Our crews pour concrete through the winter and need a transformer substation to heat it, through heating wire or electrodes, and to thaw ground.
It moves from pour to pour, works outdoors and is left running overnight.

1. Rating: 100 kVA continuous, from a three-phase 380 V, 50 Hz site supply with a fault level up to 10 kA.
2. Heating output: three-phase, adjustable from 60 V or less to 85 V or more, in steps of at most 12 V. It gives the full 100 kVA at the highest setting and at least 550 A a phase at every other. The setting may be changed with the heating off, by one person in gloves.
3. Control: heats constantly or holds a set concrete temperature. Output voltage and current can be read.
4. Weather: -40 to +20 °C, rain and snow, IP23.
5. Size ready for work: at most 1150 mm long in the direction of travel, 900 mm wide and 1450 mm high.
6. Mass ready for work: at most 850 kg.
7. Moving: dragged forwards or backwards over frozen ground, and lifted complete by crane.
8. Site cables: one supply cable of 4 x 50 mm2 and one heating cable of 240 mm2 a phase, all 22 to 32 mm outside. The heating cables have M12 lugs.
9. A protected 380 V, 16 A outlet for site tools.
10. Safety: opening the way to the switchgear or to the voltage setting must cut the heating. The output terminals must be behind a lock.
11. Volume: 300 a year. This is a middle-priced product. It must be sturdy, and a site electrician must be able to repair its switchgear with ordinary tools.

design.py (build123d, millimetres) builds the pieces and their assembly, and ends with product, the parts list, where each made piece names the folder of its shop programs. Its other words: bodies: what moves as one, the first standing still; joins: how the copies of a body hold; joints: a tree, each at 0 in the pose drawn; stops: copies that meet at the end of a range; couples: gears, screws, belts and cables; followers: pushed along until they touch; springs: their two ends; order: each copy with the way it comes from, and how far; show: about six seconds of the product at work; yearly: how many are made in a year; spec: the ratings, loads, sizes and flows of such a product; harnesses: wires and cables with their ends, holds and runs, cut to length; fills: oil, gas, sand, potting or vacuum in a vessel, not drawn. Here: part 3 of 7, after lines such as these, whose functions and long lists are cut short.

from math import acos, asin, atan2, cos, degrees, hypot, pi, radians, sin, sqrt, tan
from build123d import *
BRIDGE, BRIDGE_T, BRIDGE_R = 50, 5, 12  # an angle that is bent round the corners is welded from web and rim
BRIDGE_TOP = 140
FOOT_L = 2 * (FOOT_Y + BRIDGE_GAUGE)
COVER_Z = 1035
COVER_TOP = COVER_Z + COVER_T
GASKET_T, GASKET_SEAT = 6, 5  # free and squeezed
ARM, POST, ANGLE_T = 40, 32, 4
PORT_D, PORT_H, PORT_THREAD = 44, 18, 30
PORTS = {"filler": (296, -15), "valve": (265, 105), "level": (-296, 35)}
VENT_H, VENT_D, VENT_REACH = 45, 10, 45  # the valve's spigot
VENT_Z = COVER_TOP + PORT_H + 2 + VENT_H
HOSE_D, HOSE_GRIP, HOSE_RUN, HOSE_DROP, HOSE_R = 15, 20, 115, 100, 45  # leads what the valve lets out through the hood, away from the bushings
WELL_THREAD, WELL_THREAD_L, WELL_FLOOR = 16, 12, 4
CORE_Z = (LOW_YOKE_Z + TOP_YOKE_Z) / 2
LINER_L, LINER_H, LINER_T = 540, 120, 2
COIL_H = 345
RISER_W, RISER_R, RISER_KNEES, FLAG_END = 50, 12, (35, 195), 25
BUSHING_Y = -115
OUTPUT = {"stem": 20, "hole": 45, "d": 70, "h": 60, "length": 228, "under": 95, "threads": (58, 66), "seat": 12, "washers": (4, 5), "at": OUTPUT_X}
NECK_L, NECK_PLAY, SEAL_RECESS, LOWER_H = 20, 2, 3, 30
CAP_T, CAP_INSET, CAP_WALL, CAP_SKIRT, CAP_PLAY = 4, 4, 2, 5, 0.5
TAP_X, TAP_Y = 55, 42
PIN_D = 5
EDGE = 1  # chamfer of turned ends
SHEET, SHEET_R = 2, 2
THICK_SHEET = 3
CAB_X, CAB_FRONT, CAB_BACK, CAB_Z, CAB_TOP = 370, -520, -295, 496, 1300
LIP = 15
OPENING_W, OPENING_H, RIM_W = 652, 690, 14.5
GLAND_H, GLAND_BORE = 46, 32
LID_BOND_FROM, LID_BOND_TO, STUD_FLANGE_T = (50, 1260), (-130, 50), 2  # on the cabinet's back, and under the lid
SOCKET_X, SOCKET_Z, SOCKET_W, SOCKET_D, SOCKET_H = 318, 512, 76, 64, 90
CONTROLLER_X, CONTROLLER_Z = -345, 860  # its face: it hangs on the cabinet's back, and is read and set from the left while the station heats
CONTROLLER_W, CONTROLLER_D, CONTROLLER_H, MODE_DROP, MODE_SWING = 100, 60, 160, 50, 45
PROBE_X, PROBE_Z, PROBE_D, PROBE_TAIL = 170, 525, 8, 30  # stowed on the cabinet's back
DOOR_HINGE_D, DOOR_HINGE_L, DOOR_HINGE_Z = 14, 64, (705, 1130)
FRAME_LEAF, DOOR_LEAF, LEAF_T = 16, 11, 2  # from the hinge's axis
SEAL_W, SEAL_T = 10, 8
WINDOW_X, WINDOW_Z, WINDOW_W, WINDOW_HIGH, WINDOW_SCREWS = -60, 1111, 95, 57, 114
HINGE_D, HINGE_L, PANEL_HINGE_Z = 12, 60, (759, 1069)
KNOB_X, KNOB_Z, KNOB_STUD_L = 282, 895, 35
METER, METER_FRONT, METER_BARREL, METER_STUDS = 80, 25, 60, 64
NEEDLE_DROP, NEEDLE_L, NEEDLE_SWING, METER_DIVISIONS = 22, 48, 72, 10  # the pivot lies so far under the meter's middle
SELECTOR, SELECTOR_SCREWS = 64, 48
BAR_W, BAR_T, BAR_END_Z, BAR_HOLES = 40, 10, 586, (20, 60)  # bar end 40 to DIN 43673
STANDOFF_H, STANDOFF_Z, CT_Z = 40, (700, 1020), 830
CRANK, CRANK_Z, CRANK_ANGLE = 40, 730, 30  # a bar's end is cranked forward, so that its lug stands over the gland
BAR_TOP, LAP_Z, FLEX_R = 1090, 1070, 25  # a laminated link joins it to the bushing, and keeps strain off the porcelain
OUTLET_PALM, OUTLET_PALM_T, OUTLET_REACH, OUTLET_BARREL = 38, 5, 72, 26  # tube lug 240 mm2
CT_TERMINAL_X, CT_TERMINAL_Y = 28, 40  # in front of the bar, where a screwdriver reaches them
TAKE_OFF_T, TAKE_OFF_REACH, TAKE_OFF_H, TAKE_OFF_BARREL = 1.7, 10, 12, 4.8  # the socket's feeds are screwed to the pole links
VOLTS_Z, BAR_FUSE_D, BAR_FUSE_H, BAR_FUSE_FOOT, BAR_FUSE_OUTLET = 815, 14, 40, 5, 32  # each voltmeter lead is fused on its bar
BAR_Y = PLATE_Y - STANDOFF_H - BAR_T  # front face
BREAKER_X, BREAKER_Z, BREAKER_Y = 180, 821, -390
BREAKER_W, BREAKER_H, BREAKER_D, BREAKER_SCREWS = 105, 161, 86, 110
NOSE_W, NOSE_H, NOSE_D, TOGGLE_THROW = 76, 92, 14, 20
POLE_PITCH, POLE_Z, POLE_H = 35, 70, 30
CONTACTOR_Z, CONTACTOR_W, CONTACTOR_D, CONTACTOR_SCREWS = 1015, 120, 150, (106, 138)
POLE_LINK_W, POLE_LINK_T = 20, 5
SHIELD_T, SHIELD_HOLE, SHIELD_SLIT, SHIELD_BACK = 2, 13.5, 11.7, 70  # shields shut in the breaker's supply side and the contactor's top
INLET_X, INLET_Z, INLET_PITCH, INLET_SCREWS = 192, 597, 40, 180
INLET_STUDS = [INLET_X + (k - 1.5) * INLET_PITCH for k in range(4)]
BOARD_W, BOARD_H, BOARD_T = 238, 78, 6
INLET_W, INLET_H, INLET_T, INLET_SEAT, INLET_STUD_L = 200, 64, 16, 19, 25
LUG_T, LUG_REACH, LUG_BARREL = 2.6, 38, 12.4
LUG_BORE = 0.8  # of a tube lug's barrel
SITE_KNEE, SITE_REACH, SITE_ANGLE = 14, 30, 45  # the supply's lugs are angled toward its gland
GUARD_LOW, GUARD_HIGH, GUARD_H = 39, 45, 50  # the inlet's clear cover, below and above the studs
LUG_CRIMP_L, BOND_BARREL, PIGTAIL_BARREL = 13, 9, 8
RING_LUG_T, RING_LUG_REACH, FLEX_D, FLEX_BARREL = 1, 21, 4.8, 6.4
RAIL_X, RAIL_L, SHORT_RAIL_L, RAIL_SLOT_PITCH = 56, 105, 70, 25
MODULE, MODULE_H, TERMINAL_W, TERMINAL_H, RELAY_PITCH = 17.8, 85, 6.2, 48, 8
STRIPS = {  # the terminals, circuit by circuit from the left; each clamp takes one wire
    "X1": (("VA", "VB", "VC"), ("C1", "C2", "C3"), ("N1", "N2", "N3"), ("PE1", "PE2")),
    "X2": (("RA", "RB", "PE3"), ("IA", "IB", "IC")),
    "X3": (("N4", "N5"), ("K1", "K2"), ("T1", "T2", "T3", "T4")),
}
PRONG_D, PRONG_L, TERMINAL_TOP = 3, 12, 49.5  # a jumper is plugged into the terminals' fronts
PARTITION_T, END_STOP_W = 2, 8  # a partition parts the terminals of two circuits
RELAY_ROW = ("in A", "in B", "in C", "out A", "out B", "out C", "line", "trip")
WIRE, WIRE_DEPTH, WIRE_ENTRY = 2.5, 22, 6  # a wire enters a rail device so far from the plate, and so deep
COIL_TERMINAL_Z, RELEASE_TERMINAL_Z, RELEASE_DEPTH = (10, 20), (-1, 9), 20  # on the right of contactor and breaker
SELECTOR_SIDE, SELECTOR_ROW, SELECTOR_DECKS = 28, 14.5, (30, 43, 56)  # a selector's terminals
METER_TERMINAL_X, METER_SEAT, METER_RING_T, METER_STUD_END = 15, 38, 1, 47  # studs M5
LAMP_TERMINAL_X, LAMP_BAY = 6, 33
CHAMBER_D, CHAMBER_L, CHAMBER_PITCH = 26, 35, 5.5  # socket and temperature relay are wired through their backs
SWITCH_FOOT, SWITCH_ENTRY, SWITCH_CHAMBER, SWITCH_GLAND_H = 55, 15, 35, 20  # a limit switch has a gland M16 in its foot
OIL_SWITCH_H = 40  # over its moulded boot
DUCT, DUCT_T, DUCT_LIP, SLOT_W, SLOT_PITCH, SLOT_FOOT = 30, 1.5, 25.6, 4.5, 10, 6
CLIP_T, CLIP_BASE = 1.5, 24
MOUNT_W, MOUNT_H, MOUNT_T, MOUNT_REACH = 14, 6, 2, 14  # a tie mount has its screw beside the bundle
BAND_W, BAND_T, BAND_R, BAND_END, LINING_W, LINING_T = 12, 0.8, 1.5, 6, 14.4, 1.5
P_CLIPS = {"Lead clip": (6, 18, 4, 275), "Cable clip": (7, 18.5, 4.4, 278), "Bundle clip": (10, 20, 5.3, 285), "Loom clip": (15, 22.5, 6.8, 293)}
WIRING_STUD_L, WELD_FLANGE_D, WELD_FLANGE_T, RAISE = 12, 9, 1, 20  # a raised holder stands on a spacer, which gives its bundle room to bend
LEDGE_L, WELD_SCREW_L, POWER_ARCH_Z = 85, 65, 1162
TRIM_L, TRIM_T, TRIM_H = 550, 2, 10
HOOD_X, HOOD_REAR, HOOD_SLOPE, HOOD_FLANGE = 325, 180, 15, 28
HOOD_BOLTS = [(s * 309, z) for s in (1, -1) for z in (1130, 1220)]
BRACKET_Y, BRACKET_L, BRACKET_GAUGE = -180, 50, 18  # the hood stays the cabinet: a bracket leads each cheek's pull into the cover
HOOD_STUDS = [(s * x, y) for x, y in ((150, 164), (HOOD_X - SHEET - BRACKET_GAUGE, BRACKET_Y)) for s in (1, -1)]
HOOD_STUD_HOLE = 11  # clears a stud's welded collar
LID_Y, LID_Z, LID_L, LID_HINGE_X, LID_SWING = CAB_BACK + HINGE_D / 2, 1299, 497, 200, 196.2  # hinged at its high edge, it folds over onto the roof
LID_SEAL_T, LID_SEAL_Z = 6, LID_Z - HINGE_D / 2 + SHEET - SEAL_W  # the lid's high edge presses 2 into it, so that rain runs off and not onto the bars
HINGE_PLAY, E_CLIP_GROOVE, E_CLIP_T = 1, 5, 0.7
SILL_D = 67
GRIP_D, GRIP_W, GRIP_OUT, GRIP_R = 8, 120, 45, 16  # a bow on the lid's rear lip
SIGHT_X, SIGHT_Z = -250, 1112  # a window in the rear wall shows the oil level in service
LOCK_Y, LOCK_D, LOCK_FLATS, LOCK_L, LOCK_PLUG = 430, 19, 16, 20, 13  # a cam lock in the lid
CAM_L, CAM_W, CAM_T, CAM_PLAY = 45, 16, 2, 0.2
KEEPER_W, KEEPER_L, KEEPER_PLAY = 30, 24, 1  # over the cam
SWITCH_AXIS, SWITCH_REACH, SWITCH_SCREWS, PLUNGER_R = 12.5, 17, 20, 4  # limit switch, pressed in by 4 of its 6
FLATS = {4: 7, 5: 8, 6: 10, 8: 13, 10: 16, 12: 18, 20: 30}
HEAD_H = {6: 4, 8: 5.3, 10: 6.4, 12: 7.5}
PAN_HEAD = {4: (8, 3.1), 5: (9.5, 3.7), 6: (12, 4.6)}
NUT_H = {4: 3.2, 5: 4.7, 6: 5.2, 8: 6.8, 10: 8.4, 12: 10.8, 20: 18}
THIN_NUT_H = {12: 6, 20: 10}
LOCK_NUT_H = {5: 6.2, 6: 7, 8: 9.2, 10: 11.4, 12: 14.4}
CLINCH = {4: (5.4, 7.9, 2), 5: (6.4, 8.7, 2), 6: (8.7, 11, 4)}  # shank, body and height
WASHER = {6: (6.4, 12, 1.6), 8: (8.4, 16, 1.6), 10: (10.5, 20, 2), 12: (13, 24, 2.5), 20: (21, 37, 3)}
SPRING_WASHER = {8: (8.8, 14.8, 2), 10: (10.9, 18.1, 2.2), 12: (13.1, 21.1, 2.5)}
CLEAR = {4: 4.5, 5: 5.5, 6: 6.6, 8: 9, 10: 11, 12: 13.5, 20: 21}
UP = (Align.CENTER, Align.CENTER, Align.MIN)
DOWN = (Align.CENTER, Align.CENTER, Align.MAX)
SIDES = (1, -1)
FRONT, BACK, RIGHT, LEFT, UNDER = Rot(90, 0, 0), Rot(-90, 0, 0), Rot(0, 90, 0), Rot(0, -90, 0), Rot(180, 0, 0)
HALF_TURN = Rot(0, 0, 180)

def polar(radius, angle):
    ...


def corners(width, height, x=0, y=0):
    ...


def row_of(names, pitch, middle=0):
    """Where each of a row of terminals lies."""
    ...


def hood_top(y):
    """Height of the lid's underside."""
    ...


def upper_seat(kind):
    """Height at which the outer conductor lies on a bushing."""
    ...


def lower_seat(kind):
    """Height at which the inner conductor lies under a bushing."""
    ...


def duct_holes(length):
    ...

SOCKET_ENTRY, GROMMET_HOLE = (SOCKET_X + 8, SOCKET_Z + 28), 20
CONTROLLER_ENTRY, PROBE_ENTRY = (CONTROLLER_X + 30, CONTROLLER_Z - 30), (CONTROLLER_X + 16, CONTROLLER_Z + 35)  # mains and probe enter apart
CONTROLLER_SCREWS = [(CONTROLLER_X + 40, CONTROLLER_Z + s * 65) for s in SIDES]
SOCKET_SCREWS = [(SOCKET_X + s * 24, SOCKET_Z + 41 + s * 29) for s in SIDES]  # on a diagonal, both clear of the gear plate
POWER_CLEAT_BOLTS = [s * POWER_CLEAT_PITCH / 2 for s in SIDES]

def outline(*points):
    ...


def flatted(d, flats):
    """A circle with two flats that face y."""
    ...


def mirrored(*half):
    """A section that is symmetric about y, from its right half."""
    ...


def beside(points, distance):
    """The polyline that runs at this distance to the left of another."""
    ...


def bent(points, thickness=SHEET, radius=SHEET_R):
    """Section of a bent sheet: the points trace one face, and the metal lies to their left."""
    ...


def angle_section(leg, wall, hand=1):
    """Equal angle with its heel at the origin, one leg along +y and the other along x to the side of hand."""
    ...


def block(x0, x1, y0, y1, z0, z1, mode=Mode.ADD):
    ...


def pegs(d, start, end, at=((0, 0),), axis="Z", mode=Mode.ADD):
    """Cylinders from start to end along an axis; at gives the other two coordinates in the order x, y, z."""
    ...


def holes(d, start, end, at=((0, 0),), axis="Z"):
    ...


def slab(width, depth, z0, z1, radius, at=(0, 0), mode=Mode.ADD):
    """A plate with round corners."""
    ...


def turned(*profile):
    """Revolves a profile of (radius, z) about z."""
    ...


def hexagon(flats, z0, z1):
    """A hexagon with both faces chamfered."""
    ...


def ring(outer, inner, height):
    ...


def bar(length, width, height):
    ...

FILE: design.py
def make_power_cleat_ledge():
    """A length of the posts' angle, welded to the cabinet's back under the passage."""
    with BuildPart() as part:
        extrude(angle_section(POST, ANGLE_T), LEDGE_L / 2, both=True)
        holes(CLEAR[6], 0, ANGLE_T, [(BRACKET_GAUGE, z) for z in POWER_CLEAT_BOLTS], "X")
    return part.part


def make_pole_link():
    centres = CONTACTOR_Z - BREAKER_Z - 2 * POLE_Z
    with BuildPart() as part:
        with BuildSketch():
            SlotCenterToCenter(centres, POLE_LINK_W)
        extrude(amount=POLE_LINK_T)
        holes(CLEAR[8], 0, POLE_LINK_T, [(s * centres / 2, 0) for s in SIDES])
        holes(5, 0, POLE_LINK_T)  # M5
    return part.part


def make_inlet_board():
    with BuildPart() as part:
        Box(BOARD_W, BOARD_H, BOARD_T, align=UP)
        holes(CLEAR[6], 0, BOARD_T, [(s * INLET_SCREWS / 2, 0) for s in SIDES])
    return part.part


def make_output_bar():
    """Origin: level with the lower end, in the front face of the upper part."""
    knee = CRANK_Z - BAR_END_Z
    face = [(0, BAR_TOP - BAR_END_Z), (0, knee + CRANK / tan(radians(CRANK_ANGLE))), (-CRANK, knee), (-CRANK, 0)]
    with BuildPart() as part:
        extrude(Plane.YZ * bent(face, BAR_T, 2 * BAR_T), BAR_W / 2, both=True)
        holes(CLEAR[12], -CRANK, BAR_T, [(0, z) for z in (*BAR_HOLES, LAP_Z - BAR_END_Z)], "Y")
        holes(CLEAR[8], -CRANK, BAR_T, [(0, z - BAR_END_Z) for z in STANDOFF_Z], "Y")
        holes(5, 0, BAR_T, [(0, VOLTS_Z - BAR_END_Z)], "Y")  # M5
    return part.part


# Hood

def make_hood():
    """Rear wall and both cheeks. Origin: middle of the lower rear edge."""
    deep, inner, fold = HOOD_REAR - CAB_BACK, HOOD_X - HOOD_FLANGE, SHEET + SHEET_R
    rear, front, seal = (z - COVER_TOP for z in (hood_top(HOOD_REAR), hood_top(CAB_BACK + fold), LID_SEAL_Z))
    with BuildPart() as part:
        extrude(bent([(inner, -deep), (HOOD_X, -deep), (HOOD_X, 0), (-HOOD_X, 0), (-HOOD_X, -deep), (-inner, -deep)]), front)
        side = outline((-deep, fold), (fold - deep, fold), (fold - deep, 0), (0, 0), (0, rear), (-fold, rear),
                       (-fold, hood_top(HOOD_REAR - fold) - COVER_TOP), (fold - deep, front), (fold - deep, seal), (-deep, seal))
        extrude(Plane.YZ * side, HOOD_X, both=True, mode=Mode.INTERSECT)
        block(-inner - SHEET, inner + SHEET, -SHEET, 0, 0, fold + 1, Mode.SUBTRACT)  # reliefs beside the foot
        extrude(Plane.YZ * bent([(-HOOD_FLANGE, 0), (0, 0), (0, LIP)]), inner, both=True)
        holes(HOOD_STUD_HOLE, 0, SHEET, [(x, y - HOOD_REAR) for x, y in HOOD_STUDS[:2]])
        holes(CLEAR[6], -deep, SHEET - deep, [(x, z - COVER_TOP) for x, z in HOOD_BOLTS], "Y")
        holes(GROMMET_HOLE, -SHEET, 0, [(PORTS["valve"][0], VENT_Z - COVER_TOP)], "Y")
        with Locations(Pos(SIGHT_X, 0, SIGHT_Z - COVER_TOP)):
            Box(WINDOW_W, 2 * SHEET, WINDOW_HIGH, mode=Mode.SUBTRACT)
            holes(CLEAR[4], -SHEET, 0, [(s * WINDOW_SCREWS / 2, 0) for s in SIDES], "Y")
    return part.part


def make_hood_bracket():
    """A length of the posts' angle: the leg along x is welded to a cheek, the other stands on the cover."""
    with BuildPart() as part:
        extrude(angle_section(POST, ANGLE_T), BRACKET_L / 2, both=True)
        holes(HOOD_STUD_HOLE, 0, ANGLE_T, [(BRACKET_GAUGE, 0)], "X")
    return part.part


def make_hood_sill():
    """Closes the hood from below, between cabinet and tank."""
    with BuildPart() as part:
        slab(2 * (HOOD_X - SHEET) - 1, SILL_D, 0, SHEET, SHEET_R)
    return part.part


def make_hood_lid():
    """Origin: on the hinge line."""
    fold, top = SHEET + SHEET_R, -HINGE_D / 2
    x = HOOD_X + fold
    with BuildPart() as part:
        extrude(Plane.XZ * bent([(x, top - LIP), (x, top), (-x, top), (-x, top - LIP)]), LID_L - fold, dir=(0, 1, 0))
        extrude(Plane.YZ * bent([(LID_L, top - LIP), (LID_L, top), (0, top)]), HOOD_X, both=True)
        extrude(Pos(0, LOCK_Y, top) * flatted(LOCK_D + 0.2, LOCK_FLATS + 0.2), -SHEET, mode=Mode.SUBTRACT)
    return part.part


def make_lid_grip():
    """Origin: between its two feet."""
    x = GRIP_W / 2
    with BuildPart() as part:
        with BuildLine():
            FilletPolyline((-x, 0), (-x, GRIP_OUT), (x, GRIP_OUT), (x, 0), radius=GRIP_R)
        with BuildSketch(Plane.XZ), Locations((-x, 0)):
            Circle(GRIP_D / 2)
        sweep()
    return part.part


def make_lid_keeper():
    """The lock's cam turns under its ledge. Origin: where the ledge's top meets the rear wall."""
    with BuildPart() as part:
        extrude(Plane.YZ * bent([(0, -KEEPER_L), (0, 0), polar(KEEPER_L, 180 - HOOD_SLOPE)], THICK_SHEET, THICK_SHEET), KEEPER_W / 2, both=True)
    return part.part


# Standard parts

def make_hex_bolt(m, length):
    with BuildPart() as part:
        hexagon(FLATS[m], 0, HEAD_H[m])
        pegs(m, -length, 0)
        chamfer(part.edges().sort_by(Axis.Z)[0], 0.6)
    return part.part


def make_pan_screw(m, length):
    d, high = PAN_HEAD[m]
    with BuildPart() as part:
        pegs(d, 0, high)
        fillet(part.edges().sort_by(Axis.Z)[-1], high / 2)
        pegs(m, -length, 0)
        with Locations(Pos(0, 0, high), Pos(0, 0, high) * Rot(0, 0, 90)):
            Box(m, m / 5, high / 2, align=DOWN, mode=Mode.SUBTRACT)
    return part.part


def make_set_screw():
    with BuildPart() as part:
        pegs(4, -20, 0)
        chamfer(part.edges().sort_by(Axis.Z)[0], 0.5)
        with BuildSketch():
            RegularPolygon(1, 6, major_radius=False)
        extrude(amount=-2, mode=Mode.SUBTRACT)
    return part.part


def make_nut(m, height=None, flats=None):
    with BuildPart() as part:
        hexagon(flats or FLATS[m], 0, height or NUT_H[m])
        holes(m, 0, height or NUT_H[m])
    return part.part

def make_lock_nut(m):
    """Self-locking, for all that hums with the core, shakes on the sledge or turns."""
    with BuildPart() as part:
        pegs(0.94 * FLATS[m], 0, LOCK_NUT_H[m])
        fillet(part.edges().sort_by(Axis.Z)[-1], m / 10)
        hexagon(FLATS[m], 0, NUT_H[m])
        holes(m, 0, LOCK_NUT_H[m])
    return part.part


def make_clinch_nut(m):
    shank, body, high = CLINCH[m]
    with BuildPart() as part:
        turned((m / 2, -0.9), (shank / 2, -0.9), (shank / 2, 0), (body / 2, 0), (body / 2, high), (m / 2, high))
    return part.part


def make_spring_washer(m):
    bore, outer, thickness = SPRING_WASHER[m]
    with BuildPart() as part:
        add(ring(outer, bore, thickness))
        block(0, outer, -0.4, 0.4, 0, thickness, Mode.SUBTRACT)
    return part.part


def make_spring_pin(length):
    with BuildPart() as part:
        r = PIN_D / 2
        turned((r - 1, 0), (r - 1, -length), (r - 0.5, -length), (r, 1 - length), (r, -1), (r - 0.5, 0))
        block(-0.3, 0.3, -PIN_D, 0, -length, 0, Mode.SUBTRACT)
    return part.part


def make_flat_washer(bore, outer, thickness):
    return ring(outer, bore, thickness)


def make_washer(m):
    return make_flat_washer(*WASHER[m])


def make_threaded_rod(m, length):
    with BuildPart() as part:
        pegs(m, -length, 0)
        chamfer(part.edges().filter_by(GeomType.CIRCLE), 1)
    return part.part


def make_weld_stud():
    with BuildPart() as part:
        pegs(9, 0, 1)
        pegs(8, 1, 20)
        chamfer(part.edges().sort_by(Axis.Z)[-1], 0.75)
    return part.part


def make_bond_stud():
    """Its wide flange gives the lug a bare seat above the paint."""
    with BuildPart() as part:
        add(make_weld_stud())
        pegs(16, 0, STUD_FLANGE_T)
    return part.part


def make_weld_screw():
    """Its head is welded under a hole."""
    with BuildPart() as part:
        pegs(14, -2.5, 0)
        pegs(6, 0, WELD_SCREW_L)
        chamfer(part.edges().sort_by(Axis.Z)[-1], 0.6)
    return part.part


def make_wiring_stud():
    with BuildPart() as part:
        pegs(WELD_FLANGE_D, 0, WELD_FLANGE_T)
        pegs(5, WELD_FLANGE_T, WIRING_STUD_L)
        chamfer(part.edges().sort_by(Axis.Z)[-1], 0.5)
    return part.part


def make_o_ring():
    with BuildPart() as part:
        Torus(9.25, 1.25)
    return part.part


def make_lug(hole, reach=LUG_REACH, barrel=LUG_BARREL, width=20):
    """Tube lug: the palm lies on z = 0, the cable leaves along +x."""
    with BuildPart() as part:
        pegs(width, 0, LUG_T)
        extrude(outline((0, -width / 2), (width / 2, -width / 2), (reach - 14, -3), (reach - 14, 3), (width / 2, width / 2), (0, width / 2)), LUG_T)
        pegs(barrel, reach - max(18, reach / 2), reach, [(0, barrel / 2 + 0.1)], "X")
        holes(LUG_BORE * barrel, reach - LUG_CRIMP_L, reach, [(0, barrel / 2 + 0.1)], "X")
        holes(hole, 0, LUG_T)
    return part.part


def make_outlet_lug():
    """Tube lug: the palm lies on z = 0, the cable leaves along +x."""
    r, neck, axis = OUTLET_PALM / 2, OUTLET_REACH / 2 - 4, [(0, OUTLET_BARREL / 2 + 0.1)]
    with BuildPart() as part:
        pegs(OUTLET_PALM, 0, OUTLET_PALM_T)
        extrude(outline((0, -r), (r, -r), (neck + 4, -8), (neck + 4, 8), (r, r), (0, r)), OUTLET_PALM_T)
        pegs(OUTLET_BARREL, neck, OUTLET_REACH, axis, "X")
        holes(LUG_BORE * OUTLET_BARREL, neck + 5, OUTLET_REACH, axis, "X")
        holes(13, 0, OUTLET_PALM_T)
    return part.part


def make_site_lug():
    """Angled, so that its sleeved barrel points at the supply's gland."""
    axis = [(0, LUG_BARREL / 2 + 0.1)]
    with BuildPart() as part:
        pegs(20, 0, LUG_T)
        extrude(outline((0, -10), (SITE_KNEE, -6), (SITE_KNEE, 6), (0, 10)), LUG_T)
        with Locations(Pos(SITE_KNEE, 0) * Rot(0, -SITE_ANGLE, 0)):
            block(0, 12, -4, 4, 0, LUG_T)
            pegs(LUG_BARREL, 9, SITE_REACH, axis, "X")
            holes(LUG_BORE * LUG_BARREL, 13, SITE_REACH, axis, "X")
        holes(8.4, 0, LUG_T)
    return part.part


def make_flexible_link():
    """Origin: its bolt, in the face that lies on the bar's back."""
    top, stem = upper_seat(OUTPUT) + BAR_T - LAP_Z, BUSHING_Y - BAR_Y - BAR_T
    with BuildPart() as part:
        extrude(Plane.YZ * bent([(stem + FLAG_END, top), (0, top), (0, -BAR_W / 2)], BAR_T, FLEX_R), BAR_W / 2, both=True)
        holes(CLEAR[12], 0, BAR_T, axis="Y")
        holes(CLEAR[20], top - BAR_T, top, [(0, stem)])
    return part.part


def make_ring_lug(wire, barrel):
    """For a stud M8; the wire leaves along +x."""
    axis = [(0, barrel / 2 + 0.1)]
    with BuildPart() as part:
        pegs(14, 0, RING_LUG_T)
        block(0, RING_LUG_REACH - 7, -2.5, 2.5, 0, RING_LUG_T)
        pegs(barrel, RING_LUG_REACH - 9, RING_LUG_REACH, axis, "X")
        holes(wire + 0.2, RING_LUG_REACH - 6, RING_LUG_REACH, axis, "X")
        holes(8.4, 0, RING_LUG_T)
    return part.part


def make_take_off_lug():
    """Its barrel stands up from the palm."""
    barrel = [(TAKE_OFF_REACH, 0)]
    with BuildPart() as part:
        pegs(8.5, 0, TAKE_OFF_T)
        block(0, TAKE_OFF_REACH, -2, 2, 0, TAKE_OFF_T)
        pegs(TAKE_OFF_BARREL, 0, TAKE_OFF_H, barrel)
        holes(WIRE + 0.2, TAKE_OFF_H - 6, TAKE_OFF_H, barrel)
        holes(5.3, 0, TAKE_OFF_T)
    return part.part


def make_bar_fuse():
    """The wire leaves along +x, beyond the fuse."""
    with BuildPart() as part:
        pegs(BAR_FUSE_D, BAR_FUSE_FOOT, BAR_FUSE_H)
        fillet(part.edges().sort_by(Axis.Z)[-1], 2)
        holes(4, BAR_FUSE_D / 2 - WIRE_ENTRY, BAR_FUSE_D, [(0, BAR_FUSE_OUTLET)], "X")
        holes(5, 0, 2 * BAR_FUSE_FOOT + 2)
    return part.part


def make_bar_fuse_stud():
    """The fuse's other terminal, which is screwed into the bar."""
    with BuildPart() as part:
        hexagon(FLATS[6], 0, BAR_FUSE_FOOT)
        pegs(5, -8, 2 * BAR_FUSE_FOOT)
    return part.part


def make_stub(barrel, length, bore, crimp):
    """Its aluminium foot is welded on a tap loop or a primary's tail, clear of the coil's paper; the copper lead is crimped in its barrel."""
    with BuildPart() as part:
        pegs(barrel, 0, length)
        holes(bore, length - crimp, length)
    return part.part


def make_hinge_pin(d=HINGE_D, length=HINGE_L, end=HINGE_D / 5):
    """Fixed half of a weld-on hinge, with its pin; the halves meet at z = 0."""
    with BuildPart() as part:
        pegs(d, -length / 2, 0)
        fillet(part.edges().sort_by(Axis.Z)[0], end)
        pegs(d / 2 + 1, 0, 22)
        chamfer(part.edges().sort_by(Axis.Z)[-1], 1)
    return part.part


def make_hinge_socket(d=HINGE_D, length=HINGE_L, end=HINGE_D / 5):
    with BuildPart() as part:
        pegs(d, 0, length / 2)
        fillet(part.edges().sort_by(Axis.Z)[-1], end)
        chamfer(part.edges().sort_by(Axis.Z)[0], 0.6)
        holes(d / 2 + 1.2, 0, 23)
    return part.part


def make_lid_hinge_pin():
    """The pin passes the other half and takes a clip, so that the open lid can't slide off sideways."""
    pin, seat = HINGE_D / 2 + 1, HINGE_L / 2 + HINGE_PLAY
    with BuildPart() as part:
        add(make_hinge_pin())
        pegs(pin, 0, seat + 3.5)
        chamfer(part.edges().sort_by(Axis.Z)[-1], 1)
        with Locations((0, 0, seat)):
            add(ring(HINGE_D, E_CLIP_GROOVE, E_CLIP_T + 0.05), mode=Mode.SUBTRACT)
    return part.part


def make_lid_hinge_socket():
    with BuildPart() as part:
        add(make_hinge_socket(end=EDGE))
        holes(HINGE_D / 2 + 1.2, 0, HINGE_L / 2)
    return part.part


def make_hinge_clip():
    with BuildPart() as part:
        add(ring(11, E_CLIP_GROOVE, E_CLIP_T))
        block(0, 11, -2.1, 2.1, 0, E_CLIP_T, Mode.SUBTRACT)
    return part.part


def make_door_hinge_pin():
    """The lower half of a flag hinge; its leaf lies on the cabinet's front."""
    r = DOOR_HINGE_D / 2
    with BuildPart() as part:
        add(make_hinge_pin(DOOR_HINGE_D, DOOR_HINGE_L, EDGE))
        block(0, FRAME_LEAF, r - LEAF_T, r, EDGE - DOOR_HINGE_L / 2, -EDGE)
    return part.part


def make_door_hinge_socket():
    """The upper half; its leaf lies on the door's flange."""
    r = DOOR_HINGE_D / 2
    with BuildPart() as part:
        add(make_hinge_socket(DOOR_HINGE_D, DOOR_HINGE_L, EDGE))
        block(-r, LEAF_T - r, -DOOR_LEAF, 0, EDGE, DOOR_HINGE_L / 2 - EDGE)
    return part.part


def make_gland(thread, flats, high, cable, under):
    """Body, seal and dome nut; the panel's outer face is z = 0."""
    with BuildPart() as part:
        pegs(0.96 * flats, 0, high)
        fillet(part.edges().sort_by(Axis.Z)[-1], 0.17 * flats)
        hexagon(flats, 0, 0.24 * high)
        hexagon(flats, 0.27 * high, 0.64 * high)
        pegs(thread, -under, 0)
        holes(cable, -under, high)
    return part.part


def make_gland_plug():
    """Shuts a gland until the site's cable takes its place. Origin: under its collar."""
    r = GLAND_BORE / 2
    with BuildPart() as part:
        turned((0, 1), (r + 1.5, 1), (r + 1.5, 0), (r, 0), (r, -24), (r - EDGE, -25), (r - 3, -25), (r - 3, -2), (0, -2))
    return part.part


def make_screw_plug(thread, length, collar, flats):
    with BuildPart() as part:
        pegs(thread, -length, 0)
        pegs(collar, 0, 3)
        hexagon(flats, 3, 9)
    return part.part


def make_relief_valve():
    """Lets air out as the oil swells, and in as it shrinks in frost; its head swivels, and has a spigot toward +y."""
    with BuildPart() as part:
        pegs(40, 18, VENT_H + 13)
        fillet(part.edges().sort_by(Axis.Z)[-1], 6)
        pegs(PORT_THREAD, -16, 18)
        hexagon(36, 0, 10)
        pegs(VENT_D, 0, VENT_REACH, [(0, VENT_H)], "Y")
        holes(18, -16, VENT_H + 5)
        holes(VENT_D - 2, 0, VENT_REACH, [(0, VENT_H)], "Y")
    return part.part


def make_vent_hose():
    """Origin: its end on the valve."""
    with BuildPart() as part:
        with BuildLine():
            FilletPolyline((0, 0, 0), (0, HOSE_RUN, 0), (0, HOSE_RUN, -HOSE_DROP), radius=HOSE_R)
        with BuildSketch(Plane.XZ):
            Circle(HOSE_D / 2)
            Circle(VENT_D / 2 - 0.25, mode=Mode.SUBTRACT)
        sweep()
    return part.part


def make_level_indicator():
    with BuildPart() as part:
        pegs(26, 10, 75)
        fillet(part.edges().sort_by(Axis.Z)[-1], 8)
        hexagon(36, 0, 10)
        pegs(PORT_THREAD, -16, 0)
        pegs(4, -65, -16)
        pegs(24, -100, -65)  # the float
    return part.part


def make_oil_switch():
    with BuildPart() as part:
        pegs(24, 8, 32)
        fillet(part.edges().sort_by(Axis.Z)[-1], 2)
        hexagon(22, 0, 8)
        pegs(WELL_THREAD, -10, 0)
        pegs(8, -100, -10)
        turned((0, 32), (6, 32), (4, OIL_SWITCH_H), (0, OIL_SWITCH_H))  # the boot of its lead
    return part.part


def make_index_body():
    with BuildPart() as part:
        hexagon(14, 0, 7)
        pegs(12, -20, 0)
        holes(6.1, -20, 7)
    return part.part


def make_index_pin():
    with BuildPart() as part:
        turned((0, -26), (2.5, -26), (3, -25.5), (3, 7), (7, 7), (7, 19), (12.5, 24), (12.5, 29), (10, 31), (0, 31))
    return part.part


def make_lever_knob():
    with BuildPart() as part:
        with Locations((0, 0, 22)):
            Sphere(12.5)
        pegs(14, 0, 15)
        pegs(8, -15, 0)
    return part.part


def make_door_seal():
    with BuildPart() as part:
        slab(OPENING_W - SHEET + SEAL_W, OPENING_H - SHEET + SEAL_W, 0, SEAL_T, 8)
        slab(OPENING_W - SHEET - SEAL_W, OPENING_H - SHEET - SEAL_W, 0, SEAL_T, 1, mode=Mode.SUBTRACT)
    return part.part


def make_lid_seal():
    return bar(2 * (HOOD_X - SHEET), SEAL_W, LID_SEAL_T)


def make_star_knob():
    with BuildPart() as part:
        pegs(40, 13, 26)
        fillet(part.edges().sort_by(Axis.Z)[-1], 3)
        holes(11, 13, 26, [polar(21, 360 * k / 7) for k in range(7)])
        pegs(14, 0, 13)
        pegs(8, -KNOB_STUD_L, 0)
    return part.part


def make_lamp_body(collar):
    with BuildPart() as part:
        pegs(collar, 0, 3)
        pegs(22, -42, 0)
        pegs(20, 3, 8)  # the lens screws on
        for s in SIDES:  # a bay for each terminal
            block(s, s * 12, -7, 7, -42, -LAMP_BAY, Mode.SUBTRACT)
    return part.part


def make_lamp_lens(d, high, radius):
    with BuildPart() as part:
        pegs(d, 3, high)
        fillet(part.edges().sort_by(Axis.Z)[-1], radius)
        holes(20, 3, 9)
    return part.part


def make_meter_case():
    pivot = Pos(0, -NEEDLE_DROP, METER_FRONT - 3)
    with BuildPart() as part:
        slab(METER, METER, 0, METER_FRONT - 3, 3)
        pegs(METER_BARREL, -35, 0)
        pegs(4, -10, 0, corners(METER_STUDS, METER_STUDS))
        for d, end in ((9, METER_SEAT), (5, METER_STUD_END)):
            pegs(d, -end, -35, [(s * METER_TERMINAL_X, 0) for s in SIDES])
        with Locations([pivot * Rot(0, 0, NEEDLE_SWING * (k / METER_DIVISIONS - 0.5)) * Pos(0, NEEDLE_L) for k in range(METER_DIVISIONS + 1)]):
            Box(0.8, 6, 0.3, align=DOWN, mode=Mode.SUBTRACT)
        holes(2.1, METER_FRONT - 12, METER_FRONT, [(0, -NEEDLE_DROP)])
    return part.part


def make_meter_needle():
    """Origin: its pivot, in the dial's face."""
    with BuildPart() as part:
        pegs(2, -8, 0)
        pegs(6, 0, 1)
        block(-0.7, 0.7, 0, NEEDLE_L, 0.4, 1)
    return part.part


def make_meter_cover():
    with BuildPart() as part:
        slab(METER, METER, METER_FRONT - 3, METER_FRONT, 3)
        slab(METER - 6, 44, METER_FRONT - 3, METER_FRONT, 2, (0, 15), Mode.SUBTRACT)
        block(-14, 14, -NEEDLE_DROP - 4, 0, METER_FRONT - 3, METER_FRONT - 1.8, Mode.SUBTRACT)  # room for the needle
        pegs(7, METER_FRONT, METER_FRONT + 1, [(0, -NEEDLE_DROP)])  # zero screw
        block(-3.5, 3.5, -NEEDLE_DROP - 0.5, 0.5 - NEEDLE_DROP, METER_FRONT + 0.3, METER_FRONT + 1, Mode.SUBTRACT)
    return part.part


def make_meter_glass():
    with BuildPart() as part:
        slab(METER - 6, 44, METER_FRONT - 1.5, METER_FRONT, 2, (0, 15))
    return part.part


def make_selector_plate():
    """With the four screws that lie under its legend plate."""
    with BuildPart() as part:
        slab(SELECTOR, SELECTOR, 0, 6, 3)
        fillet(part.edges().group_by(Axis.Z)[-1], 1)
        holes(8.2, 0, 6)
        pegs(4, -9, 0, corners(SELECTOR_SCREWS, SELECTOR_SCREWS))
        with Locations([Rot(0, 0, a) * Pos(0, 22, 6) for a in (-60, 0, 60)]):
            Box(1, 4, 0.4, align=DOWN, mode=Mode.SUBTRACT)
    return part.part


def make_selector_body():
    with BuildPart() as part:
        slab(58, 58, -24, -SHEET, 4)
        slab(50, 55, -62, -24, 3)
        pegs(9, -SELECTOR_SIDE, SELECTOR_SIDE, [(s * SELECTOR_ROW, -z) for s in SIDES for z in SELECTOR_DECKS], "X")
        holes(4, -14, -SHEET, corners(SELECTOR_SCREWS, SELECTOR_SCREWS))
        holes(8.2, -12, -SHEET)
    return part.part


def make_selector_knob():
    with BuildPart() as part:
        with BuildSketch(Plane.XY.offset(6)):
            with Locations((0, -9)):
                SlotOverall(46, 11, rotation=90)
        extrude(amount=24)
        fillet(part.edges().group_by(Axis.Z)[-1], 2)
        pegs(32, 6, 14)
        pegs(8, -11, 6)
    return part.part


def make_breaker_case():
    poles = [(k * POLE_PITCH, s * POLE_Z) for k in (-1, 0, 1) for s in SIDES]
    with BuildPart() as part:
        slab(BREAKER_W, BREAKER_H, 0, BREAKER_D, 2)
        slab(NOSE_W, NOSE_H, BREAKER_D, BREAKER_D + NOSE_D, 2)
        chamfer(part.edges().group_by(Axis.Z)[-1], 1.5)
        block(-11, 11, -22, 22, BREAKER_D + 4, BREAKER_D + NOSE_D, Mode.SUBTRACT)
        with Locations([(x, y, POLE_H - 4) for x, y in poles]):
            Box(25, 22, BREAKER_D, align=UP, mode=Mode.SUBTRACT)
        holes(9, 12, POLE_H, poles)
        holes(5.4, 0, BREAKER_D, corners(POLE_PITCH, BREAKER_SCREWS))
        holes(10, 35, BREAKER_D, corners(POLE_PITCH, BREAKER_SCREWS))
        holes(4, BREAKER_W / 2 - WIRE_ENTRY, BREAKER_W, [(z, RELEASE_DEPTH) for z in RELEASE_TERMINAL_Z], "X")
    return part.part


def make_pole_pad():
    """A main terminal of the breaker or the contactor."""
    with BuildPart() as part:
        Box(23, 22, 4, align=DOWN)
        holes(8, -4, 0)
    return part.part


def make_breaker_toggle():
    with BuildPart() as part:
        block(-10.9, 10.9, -12, 12, 0, 6)
        slab(16, 11, 6, 28, 2)
    return part.part


def make_contactor():
    with BuildPart() as part:
        slab(CONTACTOR_W, 154, 0, 8, 4)
        slab(CONTACTOR_W, 2 * POLE_Z - 22, 8, CONTACTOR_D - 20, 3)
        for k in (-1, 0, 1):  # arc chambers
            slab(30, 100, CONTACTOR_D - 20, CONTACTOR_D, 3, (k * POLE_PITCH, 0))
        holes(CLEAR[6], 0, 8, corners(*CONTACTOR_SCREWS))
        holes(6, CONTACTOR_W / 2 - WIRE_ENTRY, CONTACTOR_W, [(z, WIRE_DEPTH) for z in COIL_TERMINAL_Z], "X")
    return part.part


def make_inlet_block():
    with BuildPart() as part:
        slab(INLET_W, INLET_H, 0, INLET_T, 3)
        with GridLocations(INLET_PITCH, 1, 5, 1):  # barriers
            Box(4, INLET_H, INLET_T + 14, align=UP)
        holes(CLEAR[6], 0, INLET_T, [(s * INLET_SCREWS / 2, 0) for s in SIDES])
    return part.part


def make_inlet_cover():
    """Clips over the outer barriers; only the lugs' sleeves and the cables pass its slots."""
    x, studs = 2 * INLET_PITCH + 2, [(u - INLET_X, 0) for u in INLET_STUDS]
    with BuildPart() as part:
        block(-x - 1.8, x + 1.8, -GUARD_LOW, GUARD_HIGH, INLET_T + 6, GUARD_H)
        fillet(part.edges().filter_by(Axis.Y).group_by(Axis.Z)[-1], 2)
        block(-x, x, -GUARD_LOW, GUARD_HIGH, 0, GUARD_H - SHIELD_T, Mode.SUBTRACT)
        block(-x, x, GUARD_HIGH - SHIELD_T, GUARD_HIGH, 0, GUARD_H - SHIELD_T)
        with Locations(studs):
            block(-SHIELD_HOLE / 2, SHIELD_HOLE / 2, -GUARD_LOW, -SITE_KNEE, 0, GUARD_H, Mode.SUBTRACT)
            block(-SHIELD_HOLE / 2, SHIELD_HOLE / 2, 0, GUARD_HIGH, 0, INLET_SEAT + SHIELD_HOLE, Mode.SUBTRACT)
        with Locations(studs[::3]):  # the control circuit's leads
            block(-17, 0, 0, GUARD_HIGH, 0, INLET_SEAT + 10, Mode.SUBTRACT)
    return part.part


def make_inlet_guard():
    """Clips over the outer barriers, and shuts the cover from below."""
    x = 2 * INLET_PITCH + 2
    with BuildPart() as part:
        block(-x, x, -GUARD_LOW, SHIELD_T - GUARD_LOW, 0, GUARD_H - SHIELD_T)
        for s in SIDES:
            block(s * x, s * (x + 1.8), -GUARD_LOW, -INLET_H / 4, INLET_T, INLET_T + 6)
    return part.part


def shield(start, front):
    """A hood over three lugs from y = start on; each cable passes a slit that is too narrow for a finger. Origin: on the middle terminal's face."""
    x, end = BREAKER_W / 2, LUG_REACH + 1
    block(-x, x, start, end + SHIELD_T, -SHIELD_BACK, front)
    block(SHIELD_T - x, x - SHIELD_T, start, end, -SHIELD_BACK, front - SHIELD_T, Mode.SUBTRACT)
    with GridLocations(POLE_PITCH, 1, 3, 1):
        holes(SHIELD_HOLE, end, end + SHIELD_T, [(0, LUG_BARREL / 2)], "Y")
        block(-SHIELD_SLIT / 2, SHIELD_SLIT / 2, end, end + SHIELD_T, -SHIELD_BACK, LUG_BARREL / 2, Mode.SUBTRACT)


def make_breaker_shield():
    """Its three tongues clip into the terminals' pockets, and shut them."""
    start, front = BREAKER_H / 2 - POLE_Z, BREAKER_D - POLE_H
    with BuildPart() as part:
        shield(start, front)
        with GridLocations(POLE_PITCH, 1, 3, 1):
            block(-12.5, 12.5, -start, start, front - SHIELD_T, front)
    return part.part


def make_contactor_shield():
    """Its two partitions clip over the middle terminal."""
    with BuildPart() as part:
        shield(-11, 20)
        for s in SIDES:
            block(s * 11.5, s * (11.5 + SHIELD_T), -11, LUG_REACH + 1, -8, 20)
    return part.part


def make_inlet_stud():
    with BuildPart() as part:
        pegs(20, INLET_T, INLET_SEAT)
        pegs(8, INLET_SEAT, INLET_SEAT + INLET_STUD_L)
    return part.part


def make_standoff(high):
    with BuildPart() as part:
        pegs(32, 0, high)
        with BuildSketch(Plane.XY.offset(12)):
            RegularPolygon(20, 8)
        extrude(amount=high - 24)
        holes(8, 0, 14)
        holes(8, high - 14, high)
    return part.part


def make_current_transformer():
    with BuildPart() as part:
        slab(70, 89, 0, 30, 4, (0, 8))
        Box(BAR_W + 0.5, BAR_T + 0.5, 30, align=UP, mode=Mode.SUBTRACT)
        holes(32, 0, 30)
        holes(4, 0, 60, [(0, 15)], "Y")
        holes(6, 0, WIRE_ENTRY, [(s * CT_TERMINAL_X, CT_TERMINAL_Y) for s in SIDES])  # terminals S1 and S2
    return part.part


def make_din_rail(length=RAIL_L, slots=3):
    """Hat rail 35 x 7.5 to EN 60715, along x."""
    face = [(17.5, 7.5), (12.5, 7.5), (12.5, 1), (-12.5, 1), (-12.5, 7.5), (-17.5, 7.5)]
    with BuildPart() as part:
        extrude(Plane.YZ * outline(*face, *beside(face, 1)[::-1]), length / 2, both=True)
        with BuildSketch():
            with GridLocations(RAIL_SLOT_PITCH, 1, slots, 1):
                SlotOverall(15, 5.3)
        extrude(amount=1, mode=Mode.SUBTRACT)
    return part.part


def rail_body(width, high=MODULE_H, deep=68, nose=45, shoulder=44, snaps=False):
    """A case with a DIN foot; the rail's back is z = 0."""
    x = width / 2
    block(-x, x, -high / 2, high / 2, 2, 7.5 + shoulder)
    block(-x, x, -nose / 2, nose / 2, 2, 7.5 + deep)
    block(-x, x, -16, 16, 2, 7.5, Mode.SUBTRACT)
    block(-x, x, -17.6, 17.6, 6.3, 7.5, Mode.SUBTRACT)
    if snaps:  # its hooks are short, and have a lead-in
        extrude(Plane.YZ * mirrored((18.5, 2), (16.8, 5.5), (16.8, 6.3)), x, both=True, mode=Mode.SUBTRACT)


def screw_clamps(row, width, high=MODULE_H, sides=SIDES):
    """For each terminal, a pocket for the wire and a way to its screw."""
    at = [(x, s * (high - WIRE_ENTRY) / 2) for x in row for s in sides]
    with Locations([(x, y, WIRE_DEPTH) for x, y in at]):
        Box(width, WIRE_ENTRY, 8, mode=Mode.SUBTRACT)
    holes(min(width, 7), WIRE_DEPTH + 10, 80, [(x, y * (1 - WIRE_ENTRY / high)) for x, y in at])


def make_rail_breaker(poles, residual=False):
    """A residual-current release takes one more module, on the left."""
    x = (poles + residual) * MODULE / 2
    with BuildPart() as part:
        rail_body(2 * x)
        screw_clamps([x - (k + 0.5) * MODULE for k in range(poles)], 9)
        pegs(14, x - poles * MODULE + 3, x - 3, [(-4, 72)], "X")
        block(x - poles * MODULE + 2, x - 2, 1, 6, 75, 84)  # the toggle, up
        if residual:
            pegs(8, 75, 78, [(MODULE / 2 - x, 10)])  # test button
    return part.part


def make_overload_relay():
    with BuildPart() as part:
        rail_body(4 * MODULE)
        screw_clamps(row_of(RELAY_ROW, RELAY_PITCH).values(), 6, sides=[-1])
        pegs(14, 75, 78, [(-16, 4)])  # setting
        pegs(8, 75, 80, [(16, 4)])  # reset
    return part.part


def make_temperature_relay():
    """Its back lies on y = 0, its face on x = 0."""
    mid = CONTROLLER_D / 2
    with BuildPart() as part:
        block(0, CONTROLLER_W, 0, CONTROLLER_D, -CONTROLLER_H / 2, CONTROLLER_H / 2)
        fillet(part.edges().filter_by(Axis.X), 4)
        block(0, 1, mid - 22, mid + 22, 35, 60, Mode.SUBTRACT)  # display
        pegs(24, -10, 0, [(mid, 0)], "X")  # set point
        holes(6.1, 0, 16, [(mid, -MODE_DROP)], "X")
        with Locations([Pos(0, mid, -MODE_DROP) * Rot(k * MODE_SWING, 0, 0) for k in (-1, 0, 1)]):  # hand, off, auto
            block(0, 0.4, -0.5, 0.5, 15, 20, Mode.SUBTRACT)
        holes(5, 0, 12, [(x - CONTROLLER_X, z - CONTROLLER_Z) for x, z in CONTROLLER_SCREWS], "Y")
        holes(CHAMBER_D, 0, CHAMBER_L, [(x - CONTROLLER_X, z - CONTROLLER_Z) for x, z in (CONTROLLER_ENTRY, PROBE_ENTRY)], "Y")
    return part.part


def make_mode_knob():
    with BuildPart() as part:
        slab(7, 26, 2, 12, 2)
        pegs(24, 0, 4)
        pegs(6, -15, 0)
    return part.part


def make_rail_terminal():
    with BuildPart() as part:
        rail_body(TERMINAL_W, TERMINAL_H, 42, 26, 31.5, snaps=True)
        screw_clamps([0], 4.4, TERMINAL_H)
        holes(PRONG_D, TERMINAL_TOP - PRONG_L, TERMINAL_TOP)
    return part.part


def make_jumper(poles):
    with BuildPart() as part:
        slab(poles * TERMINAL_W - 1, 5, 0, 3, 1)
        pegs(PRONG_D, -PRONG_L, 0, [(x, 0) for x in row_of(range(poles), TERMINAL_W).values()])
        chamfer(part.edges().group_by(Axis.Z)[0], 0.6)
    return part.part


def make_partition():
    with BuildPart() as part:
        rail_body(PARTITION_T, TERMINAL_H + 6, 46, 32, 36, snaps=True)
    return part.part


def make_end_stop():
    with BuildPart() as part:
        rail_body(END_STOP_W, 44, 16, 30, 12)
        holes(4, 0, 30)
    return part.part


def make_duct(length, opening):
    """Slotted wire duct, along x from its start; fingers are broken out where the next one meets it."""
    r = DUCT / 2
    wall = [(r, 0), (r, 24), (13.2, 25.5), (13.2, 27), (13.8, 27.5), (13.8, 28.8), (11.9, 28.8), (11.9, 25), (r - DUCT_T, 23.4), (r - DUCT_T, DUCT_T)]
    with BuildPart() as part:
        extrude(Plane.YZ * mirrored(*wall), length, dir=(1, 0, 0))
        with Locations([((k + 0.5) * SLOT_PITCH, 0, SLOT_FOOT) for k in range(int(length // SLOT_PITCH))]):
            Box(SLOT_W, DUCT, DUCT, align=UP, mode=Mode.SUBTRACT)
        if opening:
            start, side = opening
            block(start, start + DUCT, 0, side * r, SLOT_FOOT, DUCT, Mode.SUBTRACT)
        holes(CLEAR[4], 0, DUCT_T, [(x, 0) for x in duct_holes(length)])
    return part.part


def make_duct_cover(length):
    r = DUCT / 2
    with BuildPart() as part:
        extrude(Plane.YZ * mirrored((r, DUCT), (r, DUCT_LIP), (13.85, DUCT_LIP), (13.3, 26.4), (13.3, 26.9), (13.85, 27.4), (13.85, 28.8)), length, dir=(1, 0, 0))
    return part.part


def make_edge_trim():
    """Its lips grip the sheet, whose edge lies on the x axis."""
    inner, outer = SHEET / 2 - 0.15, SHEET / 2 + TRIM_T
    with BuildPart() as part:
        extrude(Plane.YZ * mirrored((outer, TRIM_T), (outer, TRIM_T - TRIM_H), (inner, TRIM_T - TRIM_H), (inner, 0)), TRIM_L / 2, both=True)
        fillet(part.edges().filter_by(Axis.X).group_by(Axis.Z)[-1], TRIM_T)
    return part.part


def make_grommet():
    with BuildPart() as part:
        pegs(25, 0, 2)
        pegs(25, -SHEET - 2, -SHEET)
        fillet(part.edges().filter_by(GeomType.CIRCLE), 0.8)
        pegs(GROMMET_HOLE, -SHEET, 0)
        holes(15, -SHEET - 2, 2)
    return part.part


def make_lock_barrel():
    with BuildPart() as part:
        pegs(23, 0, 2.5)
        chamfer(part.edges().sort_by(Axis.Z)[-1], 1)
        extrude(flatted(LOCK_D, LOCK_FLATS), -LOCK_L)
        holes(LOCK_PLUG + 0.1, -LOCK_L, 2.5)
    return part.part


def make_lock_plug():
    with BuildPart() as part:
        pegs(LOCK_PLUG, -LOCK_L - CAM_PLAY, 2.5)
        block(-1.2, 1.2, -4, 4, -12, 2.5, Mode.SUBTRACT)  # keyway
        holes(5, -LOCK_L - CAM_PLAY, -13)
    return part.part


def make_lock_cam():
    """With its screw; unlocked, it points along the lid's edge."""
    with BuildPart() as part:
        slab(CAM_L + CAM_W / 2, CAM_W, -CAM_T, 0, 5, (CAM_L / 2 - CAM_W / 4, 0))
        hexagon(FLATS[5], -CAM_T - 3.5, -CAM_T)
        pegs(5, 0, 6)
    return part.part


def make_limit_switch():
    """The back lies on z = 0, the screws on y = 0; the plunger points to +y."""
    with BuildPart() as part:
        slab(31, 67, 0, 30, 2, (0, -21.5))
        holes(4.3, 0, 30, [(s * SWITCH_SCREWS / 2, 0) for s in SIDES])
        holes(2 * PLUNGER_R + 0.2, -14, 12, [(0, SWITCH_AXIS)], "Y")
        holes(16, -SWITCH_FOOT, 10 - SWITCH_FOOT, [(0, SWITCH_ENTRY)], "Y")  # M16 x 1.5
        holes(14, -SWITCH_FOOT, SWITCH_CHAMBER - SWITCH_FOOT, [(0, SWITCH_ENTRY)], "Y")  # the terminals lie at its end
    return part.part


def make_switch_plunger():
    with BuildPart() as part:
        pegs(2 * PLUNGER_R, -12, SWITCH_REACH - PLUNGER_R, [(0, SWITCH_AXIS)], "Y")
        with Locations(Pos(0, SWITCH_REACH - PLUNGER_R, SWITCH_AXIS) * BACK):
            Sphere(PLUNGER_R)
    return part.part


def make_service_socket():
    """Its back lies on y = 0; the sprung lid faces +x."""
    x = SOCKET_W / 2
    with BuildPart() as part:
        block(-x, x, 0, SOCKET_D, 0, SOCKET_H)
        fillet(part.edges().filter_by(Axis.X).group_by(Axis.Y)[-1].sort_by(Axis.Z)[-1], 45)
        fillet(part.edges().filter_by(Axis.X).group_by(Axis.Y)[-1].sort_by(Axis.Z)[0], 8)
        pegs(56, x, x + 7, [(SOCKET_D / 2, 38)], "X")
        fillet(part.edges().sort_by(Axis.X)[-1], 4)
        block(x, x + 7, 16, 38, 62, 76)
        holes(5, 0, 12, [(u - SOCKET_X, z - SOCKET_Z) for u, z in SOCKET_SCREWS], "Y")
        holes(CHAMBER_D, 0, CHAMBER_L, [(SOCKET_ENTRY[0] - SOCKET_X, SOCKET_ENTRY[1] - SOCKET_Z)], "Y")
    return part.part


def make_probe():
    with BuildPart() as part:
        pegs(PROBE_D, -PROBE_TAIL, 90)
        fillet(part.edges().sort_by(Axis.Z)[-1], 3)
    return part.part


def make_clip(d):
    """Its sticky foot lies on z = 0, its open eye along y."""
    eye = [(0, d / 2 + CLIP_T)]
    with BuildPart() as part:
        pegs(d + 2 * CLIP_T - 0.4, -6, 6, eye, "Y")
        slab(CLIP_BASE, CLIP_BASE, 0, CLIP_T - 0.2, 3)
        holes(d, -6, 6, eye, "Y")
        block(-d / 5, d / 5, -6, 6, d, 2 * d, Mode.SUBTRACT)
    return part.part

def make_tie_mount():
    """The bundle lies along y on its bridge."""
    with BuildPart() as part:
        slab(MOUNT_REACH + 12, MOUNT_W, 0, MOUNT_T, 2, (MOUNT_REACH / 2 + 1, 0))
        slab(10, MOUNT_W, 0, MOUNT_H, 2)
        block(-5, 5, -2.75, 2.75, MOUNT_T, MOUNT_H - MOUNT_T, Mode.SUBTRACT)
        holes(CLEAR[5], 0, MOUNT_T, [(MOUNT_REACH, 0)])
    return part.part


def make_clip_spacer():
    with BuildPart() as part:
        with BuildSketch():
            RegularPolygon(FLATS[5] / 2, 6, major_radius=False)
        extrude(amount=RAISE)
        holes(5, 0, RAISE)
    return part.part


def make_p_clip(name):
    """Drawn closed: the lower leg lies on z = 0, the bundle runs along y, and the screw stands toward +x."""
    bore, reach, _, _ = P_CLIPS[name]
    loop, knee, end = bore / 2 + LINING_T + BAND_T / 2, BAND_R + BAND_T / 2, reach + BAND_END
    axis, upper = loop + BAND_T / 2, 1.5 * BAND_T + 0.2
    fall = degrees(asin((axis - upper - knee) / (loop + knee)))
    foot = polar(loop + knee, fall)[0]
    with BuildPart() as part:
        with BuildLine(Plane.XZ) as path:
            Line((end, BAND_T / 2), (0, BAND_T / 2))
            CenterArc((0, axis), loop, -90, -270 - fall)
            CenterArc((foot, upper + knee), knee, 180 - fall, 90 + fall)
            Line((foot, upper), (end, upper))
        with BuildSketch(Plane((end, 0, BAND_T / 2), x_dir=(0, 1, 0), z_dir=(-1, 0, 0))):
            Rectangle(BAND_W, BAND_T)
        sweep(path=path.line)
        holes(5.3, 0, 3 * BAND_T, [(reach, 0)])
        fillet(part.edges().filter_by(Axis.Z).group_by(Axis.X)[-1], 0.4 * BAND_W)
    return part.part


def make_p_clip_lining(name):
    """A rubber channel that grips the band's edges; the screw presses its lips flat."""
    bore, _, run, arc = P_CLIPS[name]
    with BuildPart() as part:
        with BuildSketch(Plane.YZ) as channel:
            with Locations((0, LINING_T / 2)):
                Rectangle(LINING_W, 2 * BAND_T + LINING_T)
            with Locations((0, BAND_T / 2)):
                Rectangle(BAND_W + 0.1, BAND_T + 0.1, mode=Mode.SUBTRACT)
            with Locations((0, -0.5)):
                Rectangle(BAND_W - 4, 1.2, mode=Mode.SUBTRACT)
        extrude(amount=run)
        revolve(channel.sketch, Axis((0, 0, bore / 2 + LINING_T + BAND_T), (0, 1, 0)), arc)
        split(bisect_by=Plane.XY)
    return part.part


# Where each copy stands

def bushing_places(name, kind, over, under):
    """A bushing's pieces, from the top down; over and under are the thicknesses of its two conductors."""
    m, top, bottom = kind["stem"], upper_seat(kind), lower_seat(kind)
    seat, (washer, spring) = kind["seat"], kind["washers"]
    heights = {
        "top nut": top + over + washer + spring,
        "top spring washer": top + over + washer,
        "top washer": top + over,
        "lock nut": top - seat,
        "cap nut": top - seat - THIN_NUT_H[m],
        "cap": top - seat - THIN_NUT_H[m] - CAP_T,
        "seal": COVER_TOP + GASKET_SEAT + kind["h"] - SEAL_RECESS,
        "insulator": COVER_TOP + GASKET_SEAT,
        "gasket": COVER_TOP,
        "stem": COVER_TOP - kind["under"],
        "cushion": COVER_Z - LINER_T,
        "lower insulator": COVER_Z - LINER_T - LOWER_H,
        "collar washer": bottom + seat,
        "collar nut": bottom,
        "lead washer": bottom - under - washer,
        "lead spring washer": bottom - under - washer - spring,
        "lead nut": bottom - under - washer - spring - NUT_H[m],
    }
    return {f"{name} {part}": [Pos(x, BUSHING_Y, z) for x in kind["at"]] for part, z in heights.items()}


def facing(way, y, at, turn=0):
    """Places on an upright plane across y, from (x, z)."""
    return [Pos(x, y, z) * way * Rot(0, 0, turn) for x, z in at]


def level(z, at, way=Rot()):
    """Places on a level plane, from (x, y)."""
    return [Pos(x, y, z) * way for x, y in at]


def strip_length(strip):
    return sum(len(names) * TERMINAL_W + PARTITION_T for names in STRIPS[strip]) - PARTITION_T


def strip_places(strip):
    """Where each terminal of a strip stands; a partition parts two circuits."""
    x, z = ALL_RAILS[strip]
    row = [(name, gaps) for gaps, names in enumerate(STRIPS[strip]) for name in names]
    return {name: (x - strip_length(strip) / 2 + (k + 0.5) * TERMINAL_W + gaps * PARTITION_T, z) for k, (name, gaps) in enumerate(row)}


def fixing_place(piece, point):
    """Where a piece of a tie mount's or clip's fixing stands."""
    top = point["rise"] + (2 * BAND_T + 0.2 if point["holder"] in P_CLIPS else MOUNT_T)
    on_screw = {"Mount nut": Pos(0, 0, -THICK_SHEET) * UNDER, "Clip spacer": Pos(0, 0, WELD_FLANGE_T), "Mount screw": Pos(0, 0, top), "Wiring nut": Pos(0, 0, top)}
    return point["foot"] * Pos(0, 0, point["rise"]) if piece.startswith(point["holder"]) else point["screw"] * on_screw.get(piece, Pos())


TAP = Pos(TAP_X, TAP_Y, 0)
BRIDGE_SEAMS = [turn * Pos(0, BRIDGE_T - FOOT_L / 2, BRIDGE_TOP) for turn in (Rot(), HALF_TURN)]
COIL_Z = CORE_Z - COIL_H / 2
